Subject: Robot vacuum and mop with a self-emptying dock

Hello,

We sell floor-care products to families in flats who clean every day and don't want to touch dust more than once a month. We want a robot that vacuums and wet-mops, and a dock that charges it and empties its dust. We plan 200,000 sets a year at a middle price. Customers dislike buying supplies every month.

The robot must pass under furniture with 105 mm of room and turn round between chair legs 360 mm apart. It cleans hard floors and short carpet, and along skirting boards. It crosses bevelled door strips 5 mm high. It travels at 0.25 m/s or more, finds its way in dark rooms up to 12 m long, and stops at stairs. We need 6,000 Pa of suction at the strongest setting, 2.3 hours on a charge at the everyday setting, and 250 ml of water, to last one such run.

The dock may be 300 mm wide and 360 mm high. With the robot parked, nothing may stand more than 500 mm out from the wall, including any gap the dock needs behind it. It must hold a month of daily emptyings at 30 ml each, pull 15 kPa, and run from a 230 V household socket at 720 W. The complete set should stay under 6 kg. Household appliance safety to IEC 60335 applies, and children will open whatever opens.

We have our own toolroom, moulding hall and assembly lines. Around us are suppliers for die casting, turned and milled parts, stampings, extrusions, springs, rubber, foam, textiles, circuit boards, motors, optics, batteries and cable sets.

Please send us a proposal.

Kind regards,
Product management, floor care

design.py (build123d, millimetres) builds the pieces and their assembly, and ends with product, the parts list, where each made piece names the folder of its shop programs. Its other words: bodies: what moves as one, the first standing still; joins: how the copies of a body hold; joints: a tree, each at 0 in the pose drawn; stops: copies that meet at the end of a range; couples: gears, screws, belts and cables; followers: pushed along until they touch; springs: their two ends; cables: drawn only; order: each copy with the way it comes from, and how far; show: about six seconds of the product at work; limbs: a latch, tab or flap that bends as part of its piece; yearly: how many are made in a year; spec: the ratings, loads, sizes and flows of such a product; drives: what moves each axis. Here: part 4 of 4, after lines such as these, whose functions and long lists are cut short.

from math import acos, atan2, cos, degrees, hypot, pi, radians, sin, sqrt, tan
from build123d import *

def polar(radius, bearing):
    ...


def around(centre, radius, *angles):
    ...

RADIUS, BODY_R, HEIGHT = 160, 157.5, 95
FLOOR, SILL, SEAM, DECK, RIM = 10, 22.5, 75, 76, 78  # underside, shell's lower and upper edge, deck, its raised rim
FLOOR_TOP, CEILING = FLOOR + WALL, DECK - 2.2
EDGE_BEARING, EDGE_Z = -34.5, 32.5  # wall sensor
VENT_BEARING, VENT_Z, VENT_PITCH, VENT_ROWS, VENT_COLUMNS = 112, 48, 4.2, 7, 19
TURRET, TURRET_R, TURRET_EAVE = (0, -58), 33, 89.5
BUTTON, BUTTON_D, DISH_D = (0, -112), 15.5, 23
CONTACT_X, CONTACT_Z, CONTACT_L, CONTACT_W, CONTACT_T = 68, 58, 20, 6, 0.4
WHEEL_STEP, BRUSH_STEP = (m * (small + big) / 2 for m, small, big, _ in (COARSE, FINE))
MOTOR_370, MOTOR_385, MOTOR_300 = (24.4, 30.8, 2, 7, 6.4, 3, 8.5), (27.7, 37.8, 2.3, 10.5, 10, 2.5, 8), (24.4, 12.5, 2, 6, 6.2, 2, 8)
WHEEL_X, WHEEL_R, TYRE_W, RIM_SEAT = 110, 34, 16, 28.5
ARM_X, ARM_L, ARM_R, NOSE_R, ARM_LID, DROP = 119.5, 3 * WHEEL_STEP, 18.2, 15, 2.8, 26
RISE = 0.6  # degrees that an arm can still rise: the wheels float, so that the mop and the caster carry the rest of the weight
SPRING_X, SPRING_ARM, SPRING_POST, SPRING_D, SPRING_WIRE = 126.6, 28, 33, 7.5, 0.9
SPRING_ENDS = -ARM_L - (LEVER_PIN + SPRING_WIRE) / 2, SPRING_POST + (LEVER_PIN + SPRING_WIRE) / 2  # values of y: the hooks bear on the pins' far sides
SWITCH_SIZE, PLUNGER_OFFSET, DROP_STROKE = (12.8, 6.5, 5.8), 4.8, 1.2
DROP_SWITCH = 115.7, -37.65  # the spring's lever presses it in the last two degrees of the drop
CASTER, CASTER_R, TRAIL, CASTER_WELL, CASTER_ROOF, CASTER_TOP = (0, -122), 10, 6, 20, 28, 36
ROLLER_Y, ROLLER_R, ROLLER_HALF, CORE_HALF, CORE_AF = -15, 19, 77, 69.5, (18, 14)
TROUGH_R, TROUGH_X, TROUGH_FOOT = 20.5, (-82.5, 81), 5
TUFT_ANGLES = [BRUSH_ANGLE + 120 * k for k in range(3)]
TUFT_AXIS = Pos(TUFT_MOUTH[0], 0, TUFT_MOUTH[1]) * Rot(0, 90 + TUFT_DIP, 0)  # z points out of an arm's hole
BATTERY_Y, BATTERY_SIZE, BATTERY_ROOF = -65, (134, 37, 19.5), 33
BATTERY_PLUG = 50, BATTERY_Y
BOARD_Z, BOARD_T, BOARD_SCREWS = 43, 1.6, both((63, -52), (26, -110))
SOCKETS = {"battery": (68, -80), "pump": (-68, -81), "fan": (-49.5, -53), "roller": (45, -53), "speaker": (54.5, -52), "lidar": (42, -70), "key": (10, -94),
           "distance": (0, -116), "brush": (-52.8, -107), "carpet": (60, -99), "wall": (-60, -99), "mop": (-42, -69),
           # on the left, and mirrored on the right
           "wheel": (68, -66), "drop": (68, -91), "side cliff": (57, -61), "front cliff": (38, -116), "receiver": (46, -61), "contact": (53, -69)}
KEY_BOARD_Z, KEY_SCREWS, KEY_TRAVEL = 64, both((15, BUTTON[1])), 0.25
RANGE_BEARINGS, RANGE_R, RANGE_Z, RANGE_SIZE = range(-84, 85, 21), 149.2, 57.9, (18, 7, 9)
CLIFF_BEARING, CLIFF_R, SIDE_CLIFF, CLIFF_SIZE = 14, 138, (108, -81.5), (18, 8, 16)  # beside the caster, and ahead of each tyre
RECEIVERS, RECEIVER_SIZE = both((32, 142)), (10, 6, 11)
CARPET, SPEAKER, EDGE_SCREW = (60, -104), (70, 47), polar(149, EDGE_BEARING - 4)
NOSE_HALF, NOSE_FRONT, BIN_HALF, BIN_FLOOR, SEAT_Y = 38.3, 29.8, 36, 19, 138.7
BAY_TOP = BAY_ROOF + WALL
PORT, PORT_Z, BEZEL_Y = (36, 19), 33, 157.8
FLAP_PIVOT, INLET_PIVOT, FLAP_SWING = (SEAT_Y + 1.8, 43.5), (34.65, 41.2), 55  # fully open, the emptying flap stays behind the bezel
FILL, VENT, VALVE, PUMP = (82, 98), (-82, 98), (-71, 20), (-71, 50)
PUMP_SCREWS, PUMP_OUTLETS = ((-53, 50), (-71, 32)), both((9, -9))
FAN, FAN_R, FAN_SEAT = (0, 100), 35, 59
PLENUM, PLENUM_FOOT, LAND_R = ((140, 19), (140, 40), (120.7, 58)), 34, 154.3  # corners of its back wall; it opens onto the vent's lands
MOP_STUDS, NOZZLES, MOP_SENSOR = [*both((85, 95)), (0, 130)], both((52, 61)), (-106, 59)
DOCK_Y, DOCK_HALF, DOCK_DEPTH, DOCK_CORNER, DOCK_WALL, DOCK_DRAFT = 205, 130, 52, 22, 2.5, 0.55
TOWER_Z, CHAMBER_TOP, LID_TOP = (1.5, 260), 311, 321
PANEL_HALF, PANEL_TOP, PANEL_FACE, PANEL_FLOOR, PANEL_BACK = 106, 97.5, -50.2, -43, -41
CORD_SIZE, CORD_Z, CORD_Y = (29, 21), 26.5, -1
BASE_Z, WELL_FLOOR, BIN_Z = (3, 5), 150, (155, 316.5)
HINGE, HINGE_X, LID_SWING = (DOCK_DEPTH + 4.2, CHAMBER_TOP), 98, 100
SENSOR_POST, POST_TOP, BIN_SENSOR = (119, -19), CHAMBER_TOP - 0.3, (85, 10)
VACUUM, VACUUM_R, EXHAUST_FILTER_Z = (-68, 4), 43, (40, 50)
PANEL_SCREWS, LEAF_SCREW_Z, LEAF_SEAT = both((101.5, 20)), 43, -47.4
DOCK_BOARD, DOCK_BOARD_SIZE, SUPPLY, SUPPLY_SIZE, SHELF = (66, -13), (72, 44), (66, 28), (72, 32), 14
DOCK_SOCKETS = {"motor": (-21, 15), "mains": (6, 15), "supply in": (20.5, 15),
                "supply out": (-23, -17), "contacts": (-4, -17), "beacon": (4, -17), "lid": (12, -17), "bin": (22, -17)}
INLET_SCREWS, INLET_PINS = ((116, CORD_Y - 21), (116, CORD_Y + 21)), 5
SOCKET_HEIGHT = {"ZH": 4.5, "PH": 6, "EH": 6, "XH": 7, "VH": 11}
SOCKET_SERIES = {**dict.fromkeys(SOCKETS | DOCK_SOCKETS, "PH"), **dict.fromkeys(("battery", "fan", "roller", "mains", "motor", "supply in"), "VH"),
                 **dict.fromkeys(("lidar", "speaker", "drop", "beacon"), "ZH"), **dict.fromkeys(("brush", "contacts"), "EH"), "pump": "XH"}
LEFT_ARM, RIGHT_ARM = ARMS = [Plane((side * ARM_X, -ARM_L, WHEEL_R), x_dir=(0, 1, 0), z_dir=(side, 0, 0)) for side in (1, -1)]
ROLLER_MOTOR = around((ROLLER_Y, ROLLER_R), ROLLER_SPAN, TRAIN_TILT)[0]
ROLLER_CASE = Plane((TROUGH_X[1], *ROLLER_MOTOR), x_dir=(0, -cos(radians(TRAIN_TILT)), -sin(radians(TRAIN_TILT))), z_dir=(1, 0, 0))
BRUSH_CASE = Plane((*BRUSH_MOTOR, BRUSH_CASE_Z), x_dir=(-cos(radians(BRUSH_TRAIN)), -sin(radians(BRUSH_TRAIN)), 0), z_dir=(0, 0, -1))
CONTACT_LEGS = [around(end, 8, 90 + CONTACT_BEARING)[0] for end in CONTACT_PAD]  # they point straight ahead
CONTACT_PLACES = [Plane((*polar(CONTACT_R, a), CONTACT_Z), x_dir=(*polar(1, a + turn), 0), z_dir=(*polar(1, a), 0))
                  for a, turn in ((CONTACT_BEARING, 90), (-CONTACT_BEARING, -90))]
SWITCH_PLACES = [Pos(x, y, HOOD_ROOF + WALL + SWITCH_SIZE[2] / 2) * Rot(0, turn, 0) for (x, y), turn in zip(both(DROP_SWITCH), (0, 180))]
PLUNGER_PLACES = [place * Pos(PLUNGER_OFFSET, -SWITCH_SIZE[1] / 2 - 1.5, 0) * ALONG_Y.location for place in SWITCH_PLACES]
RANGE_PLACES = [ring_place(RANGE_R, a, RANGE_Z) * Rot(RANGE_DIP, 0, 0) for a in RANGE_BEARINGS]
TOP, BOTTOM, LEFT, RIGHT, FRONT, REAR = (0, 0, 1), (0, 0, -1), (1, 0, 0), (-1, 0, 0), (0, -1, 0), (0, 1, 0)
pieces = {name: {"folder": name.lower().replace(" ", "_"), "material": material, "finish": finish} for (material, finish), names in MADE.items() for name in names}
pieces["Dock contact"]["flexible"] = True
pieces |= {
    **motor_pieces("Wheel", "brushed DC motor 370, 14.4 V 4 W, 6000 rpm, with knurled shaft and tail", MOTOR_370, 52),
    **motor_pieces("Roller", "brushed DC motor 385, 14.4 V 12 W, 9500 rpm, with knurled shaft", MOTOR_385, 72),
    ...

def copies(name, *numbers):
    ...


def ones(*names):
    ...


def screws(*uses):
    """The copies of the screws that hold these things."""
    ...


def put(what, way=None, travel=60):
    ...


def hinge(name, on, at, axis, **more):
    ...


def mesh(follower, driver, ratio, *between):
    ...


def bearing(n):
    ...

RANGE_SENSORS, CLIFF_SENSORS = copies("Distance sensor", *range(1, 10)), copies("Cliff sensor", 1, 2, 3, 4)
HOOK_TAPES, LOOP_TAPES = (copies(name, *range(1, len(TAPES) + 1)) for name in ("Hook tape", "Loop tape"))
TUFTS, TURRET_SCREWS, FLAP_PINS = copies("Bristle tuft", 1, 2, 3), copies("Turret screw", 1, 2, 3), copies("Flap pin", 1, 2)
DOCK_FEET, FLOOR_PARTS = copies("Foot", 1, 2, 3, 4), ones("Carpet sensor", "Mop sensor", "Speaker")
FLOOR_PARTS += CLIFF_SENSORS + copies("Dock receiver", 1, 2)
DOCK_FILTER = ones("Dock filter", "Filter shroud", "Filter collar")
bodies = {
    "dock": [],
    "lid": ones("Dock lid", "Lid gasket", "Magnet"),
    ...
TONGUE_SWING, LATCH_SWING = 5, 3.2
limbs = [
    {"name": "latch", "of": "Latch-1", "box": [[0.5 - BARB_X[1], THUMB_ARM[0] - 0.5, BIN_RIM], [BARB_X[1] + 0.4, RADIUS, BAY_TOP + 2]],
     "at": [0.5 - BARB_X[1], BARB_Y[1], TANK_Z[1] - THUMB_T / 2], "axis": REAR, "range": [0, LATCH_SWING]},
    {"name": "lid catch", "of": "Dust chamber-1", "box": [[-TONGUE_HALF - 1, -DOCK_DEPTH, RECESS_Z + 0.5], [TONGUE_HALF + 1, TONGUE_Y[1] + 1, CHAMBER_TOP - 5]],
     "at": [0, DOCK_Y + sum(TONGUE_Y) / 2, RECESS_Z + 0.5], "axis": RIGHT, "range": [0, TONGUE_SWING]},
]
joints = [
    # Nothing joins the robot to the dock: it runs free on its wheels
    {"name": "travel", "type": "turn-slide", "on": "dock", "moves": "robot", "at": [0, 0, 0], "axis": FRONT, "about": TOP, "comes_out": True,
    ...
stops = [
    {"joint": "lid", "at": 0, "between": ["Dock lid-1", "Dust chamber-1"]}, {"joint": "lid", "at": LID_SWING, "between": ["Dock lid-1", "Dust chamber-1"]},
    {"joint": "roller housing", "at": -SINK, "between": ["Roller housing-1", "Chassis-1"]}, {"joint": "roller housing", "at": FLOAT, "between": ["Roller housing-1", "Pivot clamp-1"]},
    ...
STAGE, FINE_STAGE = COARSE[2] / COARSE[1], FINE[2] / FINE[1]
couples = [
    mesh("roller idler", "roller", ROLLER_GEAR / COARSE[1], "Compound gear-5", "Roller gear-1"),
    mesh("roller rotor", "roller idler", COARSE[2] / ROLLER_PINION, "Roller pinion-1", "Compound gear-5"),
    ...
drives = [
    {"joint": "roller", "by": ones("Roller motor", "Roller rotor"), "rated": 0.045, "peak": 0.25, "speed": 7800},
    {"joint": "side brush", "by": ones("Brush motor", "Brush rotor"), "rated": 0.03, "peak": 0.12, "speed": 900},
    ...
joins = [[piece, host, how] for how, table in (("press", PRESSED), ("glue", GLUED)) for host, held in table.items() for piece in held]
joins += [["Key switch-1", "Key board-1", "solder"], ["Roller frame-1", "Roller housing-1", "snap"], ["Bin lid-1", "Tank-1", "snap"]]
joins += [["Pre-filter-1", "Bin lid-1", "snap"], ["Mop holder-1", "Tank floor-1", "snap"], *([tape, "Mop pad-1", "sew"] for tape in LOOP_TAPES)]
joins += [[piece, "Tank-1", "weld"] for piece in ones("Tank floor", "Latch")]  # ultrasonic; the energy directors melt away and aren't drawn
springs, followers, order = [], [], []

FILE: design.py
for n, side, arm in ((1, "left", LEFT_ARM), (2, "right", RIGHT_ARM)):
    case, hood, first, second = f"{side.title()} gearcase-1", f"{side.title()} wheel housing-1", *copies("Compound gear", 2 * n - 1, 2 * n)
    pins, fixings, (inner, outer) = copies("Gear pin", 2 * n - 1, 2 * n), copies("Wheel motor screw", 2 * n - 1, 2 * n), bearing(n)
    out, inward, x = tuple(arm.z_dir), tuple(-arm.z_dir), SPRING_X * arm.z_dir.X
    bodies |= {
        f"{side} arm": [case, f"Gearcase lid-{n}", f"Wheel motor-{n}", f"Encoder-{n}", outer, *pins, *fixings, *screws(f"{side} arm")],
        f"{side} rotor": [f"Wheel rotor-{n}", f"Wheel pinion-{n}", f"Encoder disc-{n}"], f"{side} gear 1": [first], f"{side} gear 2": [second],
        f"{side} wheel": [f"Wheel gear-{n}", f"Axle-{n}", f"Wheel-{n}", f"Tyre-{n}", inner], f"{side} plunger": [f"Drop plunger-{n}"],
    }
    joints += [hinge(f"{side} arm", "robot", arm.origin, RIGHT, range=[-RISE, DROP], lifted=True)]
    joints += [hinge(f"{side} {name}", f"{side} arm", arm.from_local_coords((k * WHEEL_STEP, 0, 0)), LEFT) for k, name in enumerate(("rotor", "gear 1", "gear 2", "wheel"))]
    joints += [{"name": f"{side} plunger", "type": "slide", "on": "robot", "moves": f"{side} plunger", "at": list(PLUNGER_PLACES[n - 1].position),
                "axis": REAR, "range": [0, DROP_STROKE]}]
    followers += [{"joint": f"{side} plunger", "between": [f"Drop plunger-{n}", case], "toward": -1}]
    stops += [{"joint": f"{side} arm", "at": at, "between": [case, hood]} for at in (-RISE, DROP)]
    couples += [mesh(f"{side} gear 2", f"{side} wheel", STAGE, second, f"Wheel gear-{n}"), mesh(f"{side} gear 1", f"{side} gear 2", STAGE, first, second),
                mesh(f"{side} rotor", f"{side} gear 1", STAGE, f"Wheel pinion-{n}", first)]
    drives += [{"joint": f"{side} wheel", "by": [f"Wheel motor-{n}", f"Wheel rotor-{n}"], "rated": 0.22, "peak": 0.4, "speed": 510}]
    springs += [{"copy": f"Arm spring-{n}", "from": [f"{side} arm", [x, SPRING_ENDS[0], WHEEL_R + SPRING_ARM]], "to": ["robot", [x, SPRING_ENDS[1], WHEEL_R + SPRING_ARM]]}]
    joins += [[piece, case, "press"] for piece in (outer, *pins)] + [[piece, f"Axle-{n}", "press"] for piece in (inner, f"Wheel-{n}", f"Wheel gear-{n}")]
    joins += [[piece, f"Wheel rotor-{n}", "press"] for piece in (f"Wheel pinion-{n}", f"Encoder disc-{n}")]
    joins += [[f"Tyre-{n}", f"Wheel-{n}", "press"], [f"Encoder-{n}", f"Wheel motor-{n}", "solder"], [f"Drop switch-{n}", hood, "glue"]]
    order += [
        {"group": f"{side} wheel", "steps": [put(f"Wheel-{n}"), put(f"Tyre-{n}", out), put(f"Axle-{n}", inward)]},
        {"group": f"{side} motor", "steps": [put([f"Wheel motor-{n}", f"Wheel rotor-{n}"]), put(f"Encoder-{n}", inward), put(f"Encoder disc-{n}", inward)]},
        {"group": f"{side} arm", "steps": [
            put(case), put(bearing(n), inward), put(pins, out), put(f"@{side} motor", inward), put(fixings, out), put(f"Wheel pinion-{n}", out), put(first, out),
            put(second, out), put(f"@{side} wheel", inward), put(f"Wheel gear-{n}", out), put(f"Gearcase lid-{n}", out), put(screws(f"{side} arm"), out)]},
    ]

order += [
    {"group": "brush drive", "steps": [
        put("Brush gearcase-1"), put(copies("Brush gear pin", 1, 2), BOTTOM), put(ones("Brush motor", "Brush rotor"), TOP), put(copies("Brush motor screw", 1, 2), BOTTOM),
        *(put(name, BOTTOM) for name in ("Brush pinion-1", "Brush compound gear-1", "Brush compound gear-2", "Brush gear-1", "Brush gearcase lid-1", "Brush bush-1"))]},
    {"group": "side brush", "steps": [put("Side brush-1"), *(put(tuft, tuple((Rot(0, 0, angle) * TUFT_AXIS).z_axis.direction), 12) for tuft, angle in zip(TUFTS, TUFT_ANGLES))]},
    # The roller's axle stands with its head on an anvil while the dog, each bearing and the gear are pressed on; the bearings' sleeve bears on both rings.
    # A forked shim between the dog's flange and the first bearing's outer ring pushes that ring into the gearcase, and is drawn out sideways
    {"group": "roller axle", "steps": [put("Roller axle-1"), put("Drive dog-1", LEFT), put(bearing(4), LEFT)]},
    {"group": "roller drive", "steps": [
        put("Roller gearcase-1"), put("@roller axle", RIGHT), put(bearing(3), LEFT), put("Roller gear pin-1", LEFT), put(ones("Roller motor", "Roller rotor"), RIGHT),
        put(copies("Roller motor screw", 1, 2), LEFT),
        *(put(name, LEFT) for name in ("Roller gear-1", "Compound gear-5", "Roller pinion-1", "Roller gearcase lid-1", screws("roller lid")))]},
    {"group": "roller", "steps": [put("Roller core-1"), put("Left vanes-1", LEFT, 90), *(put(name, RIGHT, 90) for name in ("Right vanes-1", "Roller plug-1", bearing(5), "Idle cap-1"))]},
    {"group": "roller module", "steps": [put("Roller housing-1"), put("@roller drive", LEFT), put(screws("roller gearcase"), LEFT), put("Throat gasket-1", REAR)]},
    {"group": "roller frame", "steps": [put("Roller frame-1"), put("Roller lip-1", BOTTOM)]},
    {"group": "caster", "steps": [put("Caster fork-1"), put("Caster roller-1", BOTTOM), put("Caster pin-1", LEFT)]},
    {"group": "rear band", "steps": [put("Rear band-1"), put(copies("Robot contact", 1, 2), REAR)]},
    {"group": "key board", "steps": [put("Key board-1"), put(ones("Key switch", "Key plunger"), TOP)]},
    {"group": "top", "steps": [put("Top cover-1"), put("Turret cap-1", TOP), put(TURRET_SCREWS, BOTTOM), put("Button-1", BOTTOM), put("@key board", BOTTOM), put(screws("key board"), BOTTOM)]},
    {"group": "bin lid", "steps": [put("Bin lid-1"), *(put(name, BOTTOM) for name in ("Bin gasket-1", ones("HEPA filter", "HEPA seal"), "Sponge-1", "Pre-filter-1"))]},
    {"group": "mop", "steps": [put("Mop holder-1"), put("Mop magnet-1", TOP), put(HOOK_TAPES + LOOP_TAPES, BOTTOM), put("Mop pad-1", BOTTOM)]},
    {"group": "cassette", "steps": [
        put("Tank-1"), put("Tank floor-1", BOTTOM), put("Tank valve-1", FRONT), put(ones("Fill plug", "Tank vent", "Emptying flap", "Inlet flap"), TOP),
        put("Flap pin-1", LEFT), put("Flap pin-2", RIGHT), put("Latch-1", TOP), put("@bin lid", TOP), put("Tail roller-1", BOTTOM), put("Tail pin-1", LEFT), put("@mop", BOTTOM)]},
    {"group": "robot", "steps": [
        put("Chassis-1"), put(["Fan gasket-2", "Battery connector-1"], BOTTOM), put("@caster", BOTTOM),
        *(put(what, TOP, 100) for what in (
            FLOOR_PARTS + ["Fan gasket-1", "Caster stem-1"], "Front frame-1", screws("frame"), "Body shell-1", screws("shell"), "@brush drive", screws("brush drive"),
            "Wall sensor-1", screws("wall sensor"), "@roller module")),
        {"put": copies("Pivot clamp", 1, 2), "path": [[0, 0, 3], [0, 14, 0], [0, 0, 80]]},
        {"put": ["Pump-1"], "path": [[0, 0, 20], [0, -11, 0], [0, 0, 80]]},
        *(put(what, TOP, 100) for what in (
            screws("pivot clamps", "pump"), "@left arm", "@right arm", ones("Left wheel housing", "Right wheel housing"), screws("wheel housings"),
            copies("Drop switch", 1, 2) + copies("Drop plunger", 1, 2), copies("Arm spring", 1, 2), ones("Fan", "Fan impeller"), "Exhaust duct-1", screws("fan and duct"))),
        put("@rear band", REAR),
        *(put(what, TOP, 100) for what in (
            screws("rear band"), "Main board-1", screws("main board"), "Window-1", "Sensor carrier-1", screws("carrier"), RANGE_SENSORS,
            ones("Lidar base", "Lidar head"), screws("lidar"), "@top")),
        {"put": ["@roller"], "turn": {"at": [CORE_HALF, ROLLER_Y, ROLLER_R - 4], "axis": FRONT, "angle": 14}, "path": [[-12, 0, -3], [0, 0, -60]]},
        *(put(what, BOTTOM) for what in (screws("top cover"), "Battery-1", "Battery cover-1", screws("battery cover"), "@roller frame", "@side brush", screws("side brush"))),
        put("@cassette", REAR, 140)]},
    {"group": "dock panel", "steps": [put("Dock panel-1"), put("Port seal-1", FRONT), put(copies("Dock contact", 1, 2) + ["Beacon-1"], REAR), put(screws("dock contacts"), REAR)]},
    {"group": "dust bin", "steps": [put("Dust bin-1"), put("Magnet-2", BOTTOM), put("Deflector-1", TOP, 170), put(DOCK_FILTER, TOP, 170)]},
    {"group": "lid", "steps": [put("Dock lid-1"), put(ones("Magnet", "Lid gasket"), BOTTOM)]},
    # The sensors' leads are long enough to be plugged in through the tower's open top, while the chamber lies across it
    {"group": "chamber", "steps": [put("Dust chamber-1"), put(ones("Lid sensor", "Bin sensor"), BOTTOM, 170)]},
    put("Dock base-1"), put(DOCK_FEET, BOTTOM), put("Riser-1", TOP), put("@dock panel", FRONT), put(screws("dock panel"), REAR),
    put(ones("Dock board", "Power supply", "Mains inlet"), TOP), put(screws("dock boards", "inlet"), TOP), put("Motor housing-1", TOP, 160), put(screws("motor housing"), BOTTOM),
    *(put(what, TOP, 160) for what in ("Exhaust filter-1", "Lower motor mount-1", ones("Vacuum motor", "Vacuum rotor"), "Upper motor mount-1", "Dock tower-1")), put(screws("tower"), BOTTOM),
    *(put(what, TOP, 180) for what in ("@chamber", screws("chamber"), "Chamber gasket-1", "@dust bin", "@lid")),
    put("Hinge pin-1", LEFT), put("Hinge pin-2", RIGHT), put("@robot", FRONT),
]


def lead(d, colour, *corners, first="robot", last="robot", offset=(0, 0, 0)):
    """A cable along straight runs, bent at each corner to a radius of 3.2 diameters. Its first point may lie on another body."""
    points = [Vector(p) + Vector(offset) for p in corners]
    ways = [(b - a).normalized() for a, b in zip(points, points[1:])]
    through = [(points[0], ways[0])]
    for corner, before, after in zip(points[1:], ways, ways[1:]):
        reach = 3.2 * d * tan(radians(before.get_angle(after)) / 2)
        through += [(corner - before * reach, before), (corner + after * reach, after)]
    through += [(points[-1], ways[-1])]
    rows = [[last if k else first, [round(v, 2) for v in point], [round(v, 3) for v in way]] for k, (point, way) in enumerate(through)]
    return {"d": d, "finish": f"{colour} rubber", "through": rows}


def twin(d, colour, *corners, spread=None, **ends):
    """Two leads side by side, out and back. They start on terminals that lie by the spread to either side of the first corner."""
    points = [Vector(p) for p in corners]
    ways = [(b - a).normalized() for a, b in zip(points, points[1:])]
    across = Vector(spread) if spread else ways[0].cross(ways[1] if ways[1:] else Vector(TOP))
    across = (across - ways[0] * across.dot(ways[0])).normalized() * 0.55 * d
    shifts = [Vector(spread) if spread else across]
    for before, after in zip(ways, ways[1:]):
        mitre = before + after
        shifts += [across - before * across.dot(mitre) / before.dot(mitre)]
        across -= mitre * 2 * across.dot(mitre) / mitre.dot(mitre)
    colours = colour, "blue" if colour == "brown" else "black"
    return [lead(d, tint, *(p + shift * side for p, shift in zip(points, [*shifts, 2 * across])), **ends) for side, tint in zip((1, -1), colours)]


def drop(socket, lane):
    return (*SOCKETS[socket], lane), (*SOCKETS[socket], BOARD_Z + BOARD_T + SOCKET_HEIGHT[SOCKET_SERIES[socket]])


def harness(socket, d, colour, start, lane, *turns, side=1, **more):
    """Leads that rise from their part to the height of their lane, follow the turns and drop into their socket on the main board."""
    corners = [*start, *((x, y, lane) for x, y in (start[-1][:2], *turns)), *drop(socket, lane)]
    return twin(d, colour, *((side * x, y, z) for x, y, z in corners), **more)


def dock_plug(socket, lane, shift=0):
    x, y = DOCK_BOARD[0] + DOCK_SOCKETS[socket][0] + shift, DOCK_BOARD[1] + DOCK_SOCKETS[socket][1]
    return (x, y, lane), (x, y, SHELF + BOARD_T + SOCKET_HEIGHT[SOCKET_SERIES[socket]])


IN_DOCK = {"first": "dock", "last": "dock", "offset": (0, DOCK_Y, 0)}
LOW, MIDDLE, HIGH, OVER_DUCT = 59, 65, 69, 71.9  # lanes under the top cover
CLIFF_TOP, RANGE_LINK = FLOOR + 1.2 + CLIFF_SIZE[2], 5
ROLLER_TAIL, BRUSH_TAIL = ROLLER_CASE.from_local_coords((0, 0, -MOTOR_385[1] - 2)), BRUSH_CASE.from_local_coords((0, 0, -MOTOR_300[1] - 1.5))
CONTACT_LEG = CONTACT_PLACES[0].from_local_coords((CONTACT_LEGS[1][0], 0, CONTACT_LEGS[1][1]))
CHAIN = [(place * Pos(side * RANGE_SIZE[0] / 2, 0, RANGE_LINK)).position for place in RANGE_PLACES for side in (-1, 1)]
CHAIN_TAP = (RANGE_PLACES[4] * Pos(0, RANGE_SIZE[1] / 2, RANGE_LINK - 1.5)).position

# Rails:
#   Robot 14.4 V, 6 A: battery, through a 7 A fuse and the power switch Q6 on the main board. The key turns Q6 on, and the controller holds it
#     until a long press or a low pack. Charger U9 needs no controller: 0.8 A to 16.8 V from the two contacts, also into a flat pack.
#   Robot 5 V, 1.5 A: step-down converter U1, fed by Q6 or by the contacts. Robot 3.3 V, 0.8 A: regulator U2.
#   Dock 230 V, 3.2 A: fused inlet. Dock 19 V, 1 A: power supply, to the contacts. Dock 5 V, 0.2 A: regulator U1 of the dock board.
# Main board: wheel motors on H-bridges U4 and U5, limited to 0.5 A to spare the gears, with their encoders on the same plugs; roller motor on Q1, brush
#   motor on Q2 and pump on Q3; fan on 14.4 V with PWM and speed lines to its own driver; lidar on 5 V and a serial line to the computer U6; nine distance
#   sensors chained on I2C; cliff and wall sensors on analogue inputs; carpet and mop sensors, receivers, drop switches and key on digital inputs;
#   speaker on amplifier U7. The key, a drop switch or a cliff makes the controller stop every drive. It reads the current of both wheels
#   and both brushes: a jam cuts the motor, and a rise at the wheels or a jolt at U8 is a collision. It allows reverse only over floor that
#   the cliff sensors have just crossed, so to park, the robot drives up to the dock nose first, then turns and backs in.
# Dock board: vacuum motor on relay K1, whose coil is driven only while the lid sensor and the bin sensor see their magnets; beacon on Q2.
cables = [
    *harness("battery", 1.8, "red", [(BATTERY_PLUG[0] + 6, BATTERY_Y, 38), (66, BATTERY_Y, 38), (81, -84, 38)], 63, spread=(0, 2.5, 0)),
    *harness("pump", 1.1, "red", [(*PUMP, 50), (PUMP[0] - 7, PUMP[1] + 2, 57)], MIDDLE + 1, (PUMP[0] - 7, -70), spread=(6, 0, 0)),
    *harness("speaker", 1.1, "red", [(*SPEAKER, FLOOR_TOP + 5)], HIGH, (SPEAKER[0], -30), spread=(2, 0, 0)),
    *harness("carpet", 1.1, "grey", [(*CARPET, FLOOR + 11.2), (*CARPET, 34), (72, -114, 34)], LOW),
    *harness("wall", 1.1, "grey", [(*polar(145, EDGE_BEARING), EDGE_Z), (*polar(134, EDGE_BEARING), EDGE_Z)], LOW),
    *harness("mop", 1.1, "grey", [(*MOP_SENSOR, FLOOR_TOP + 3)], LOW + 3, (-84, 36), (-84, -30)),
    *harness("brush", 1.1, "red", [tuple(BRUSH_TAIL), (-68, -113, BRUSH_TAIL.Z)], LOW, spread=tuple(BRUSH_CASE.y_dir * (MOTOR_300[0] / 2 - 2.5))),
    *twin(1.4, "red", ROLLER_TAIL, (24, *ROLLER_MOTOR), (24, -24, 57), (SOCKETS["roller"][0] + 4, -36, 62), *drop("roller", 62), spread=tuple(ROLLER_CASE.y_dir * (MOTOR_385[0] / 2 - 2.5)), first="roller housing"),
    *twin(1.8, "red", (*around(FAN, FAN_R, 225)[0], 66), (-38, 62, 66), (-38, -30, 66), *drop("fan", 66)),
    *twin(1.1, "red", (0, TURRET[1] + 32.5, 64), (0, -17, 64), (SOCKETS["lidar"][0], -17, 64), *drop("lidar", 64)),
    # The key's lead has a loop, so that it is plugged in while the top cover is held 100 mm up
    *twin(1.1, "grey", (SOCKETS["key"][0], BUTTON[1] + 11, KEY_BOARD_Z + 3.8), (SOCKETS["key"][0], -93, KEY_BOARD_Z + 3.8), (-42, -93, KEY_BOARD_Z + 3.8), (-42, -93, 57), *drop("key", 57)),
    *twin(1.1, "grey", CHAIN_TAP, *drop("distance", CHAIN_TAP.Z)),
    *(core for a, b in zip(CHAIN[1::2], CHAIN[2::2]) for core in twin(1.1, "grey", a, b)),
]

for side, arm in ((1, "left arm"), (-1, "right arm")):
    cables += [
        *harness("wheel", 1.5, "red", [(ARM_X - MOTOR_370[1] - 3.2, -ARM_L - 9.3, WHEEL_R + 4)], LOW, side=side, first=arm),
        *harness("drop", 1, "blue", [(DROP_SWITCH[0], DROP_SWITCH[1] + 4.8, SWITCH_PLACES[0].position.Z + 0.45)], HIGH, (100, -62), side=side, spread=(5, 0, 0)),
        *harness("front cliff", 1.1, "grey", [(*polar(CLIFF_R, CLIFF_BEARING), CLIFF_TOP)], LOW, side=side),
        *harness("side cliff", 1.1, "grey", [(*SIDE_CLIFF, CLIFF_TOP)], OVER_DUCT - 0.5, (84, -74), side=side),
        *harness("receiver", 1.1, "grey", [(*RECEIVERS[0], BAY_TOP + RECEIVER_SIZE[2])], OVER_DUCT, (SOCKETS["receiver"][0], 120), side=side),
        lead(1.4, "red" if side > 0 else "black", *((side * x, y, z) for x, y, z in (
            tuple(CONTACT_LEG), (CONTACT_LEG.X, 132, CONTACT_Z), (52, 112, OVER_DUCT), *drop("contact", OVER_DUCT)))),
    ]
for (x, y), nozzle, lane, turns in zip(PUMP_OUTLETS, NOZZLES, (55, 62), ([(-44, 26.5), (38, 26.5)], [])):
    outlet = PUMP[0] + x, PUMP[1] + y
    cables += [lead(4, "white", (*outlet, 34), *((*turn, lane) for turn in (outlet, *turns, nozzle)), (*nozzle, 19))]
# Mains: from the inlet to the dock board, and from there to the motor's two brush holders
for side, colour, detour in ((1, "brown", [(55, 26, 24)]), (-1, "blue", [(-55, 25, 28), (-8, 26, 26)])):
    pin, lane = CORD_Y + side * INLET_PINS, 42 + side * 2
    holder, past = ((VACUUM[0], VACUUM[1] + side * r) for r in (30, VACUUM_R - 4.6))  # in the exhaust filter's notches
    cables += [
        lead(2, colour, (103, pin, CORD_Z), (96, pin, CORD_Z), (96, pin, lane), (84, CORD_Y + side * 10, lane), *dock_plug("mains", lane, -side * 3.96), **IN_DOCK),
        lead(2, colour, (*holder, 64), (*past, 56), (*past, 30), *((*around(VACUUM, r, angle)[0], z) for angle, r, z in detour), (*around(VACUUM, 27, 25 + 3 * side)[0], 17),
             (*around(VACUUM, 75, 25 + side)[0], 17), (22, 22 + 1.5 * side, 40), *dock_plug("motor", 40, side * 3.96), **IN_DOCK),
    ]
cables += [
    *twin(1.8, "brown", (SUPPLY[0] + 31, SUPPLY[1], SHELF + 12), (SUPPLY[0] + 31, SUPPLY[1], 54), *dock_plug("supply in", 54), spread=(0, 3, 0), **IN_DOCK),
    *twin(1.4, "red", (SUPPLY[0] - 31, SUPPLY[1], SHELF + 12), (SUPPLY[0] - 31, SUPPLY[1], 47), *dock_plug("supply out", 47), spread=(0, 2, 0), **IN_DOCK),
    lead(1.4, "red", (CONTACT_X, LEAF_SEAT + 0.3, LEAF_SCREW_Z - 4), *dock_plug("contacts", LEAF_SCREW_Z - 4, 1.25), **IN_DOCK),
    lead(1.4, "black", (-CONTACT_X, LEAF_SEAT + 0.3, LEAF_SCREW_Z - 4), (-CONTACT_X, -39.6, LEAF_SCREW_Z - 4), (-50, -39.6, LEAF_SCREW_Z - 4), (-30, -39, 50), (30, -39, 50),
         *dock_plug("contacts", 50, -1.25), **IN_DOCK),
    *twin(1.1, "grey", (8, PANEL_BACK + 2.5, 73), (40, PANEL_BACK + 2.5, 73), *dock_plug("beacon", 73), **IN_DOCK),
    *twin(1.1, "grey", (*SENSOR_POST, POST_TOP - 4.5), (*SENSOR_POST, 70), (36, -19, 70), (36, -19, 135), (78, -19, 135), *dock_plug("lid", 95), **IN_DOCK),
    *twin(1.1, "grey", (*BIN_SENSOR, WELL_FLOOR), (*BIN_SENSOR, 70), (20, 10, 70), (20, 10, 138), (105, 30, 138), (105, 30, 84), *dock_plug("bin", 84), **IN_DOCK),
]

OUT = 220
ROLL, PIVOT = degrees(OUT / WHEEL_R), 90 * WHEEL_X / WHEEL_R


def cleaning(slide, turn, seconds):
    rolled = ROLL * slide / OUT
    return {"travel.slide": slide, "travel.turn": turn, "left wheel": rolled - PIVOT * turn / 90, "right wheel": rolled + PIVOT * turn / 90,
            "caster": turn, "caster roller": rolled * WHEEL_R / CASTER_R, "roller": 720 * seconds, "side brush": 360 * seconds,
            "lidar": 540 * seconds, "fan": 1080 * seconds, "inlet flap": FLAP_SWING}


product = {
    "name": "Robot vacuum and mop with self-emptying dock",
    "yearly": 200000,
    "pieces": pieces, "bodies": bodies, "joins": joins, "joints": joints, "limbs": limbs, "stops": stops, "couples": couples, "followers": followers, "drives": drives, "springs": springs,
    "cables": cables,
    "order": order,
    "show": [  # the robot backs in over floor on which it has just stood; the drive up to the dock nose first is left out
        {"move": {"button": KEY_TRAVEL}, "seconds": 0.15}, {"move": {"button": 0}, "seconds": 0.15},
        {"move": cleaning(OUT, 0, 1.2), "seconds": 1.2},
        {"move": cleaning(OUT, 90, 2.2), "seconds": 1},
        {"move": cleaning(OUT, 0, 3.2), "seconds": 1},
        {"move": cleaning(0, 0, 4.4), "seconds": 1.2},
        {"move": {"flap": FLAP_SWING, "dock fan": 1440}, "seconds": 0.6},
        {"move": {"flap": 0, "inlet flap": 0, "lid catch": TONGUE_SWING}, "seconds": 0.2},
        {"move": {"lid": LID_SWING}, "seconds": 0.6},
        {"move": {"lid catch": 0, "dust bin": 90}, "seconds": 0.7},
    ],
    "spec": {
        "grams": 5100,
        "size": [2 * RADIUS, None, LID_TOP], "volts": 230, "watts": 720, "run_hours": 2.3,
        "flows": [
            {"of": "air", "bar": 0.06, "in": [0, ROLLER_Y, TROUGH_FOOT + 1], "out": [*polar(LAND_R - 4, VENT_BEARING), VENT_Z], "open": {"inlet flap": FLAP_SWING}, "bore": 10},
            {"of": "air", "bar": 0.15, "in": [0, SEAT_Y - 10, PORT_Z], "out": [0, DOCK_Y - 20, 280], "open": {"flap": FLAP_SWING}, "shut": {"flap": 0}, "bore": 10},
        ],
    },
}
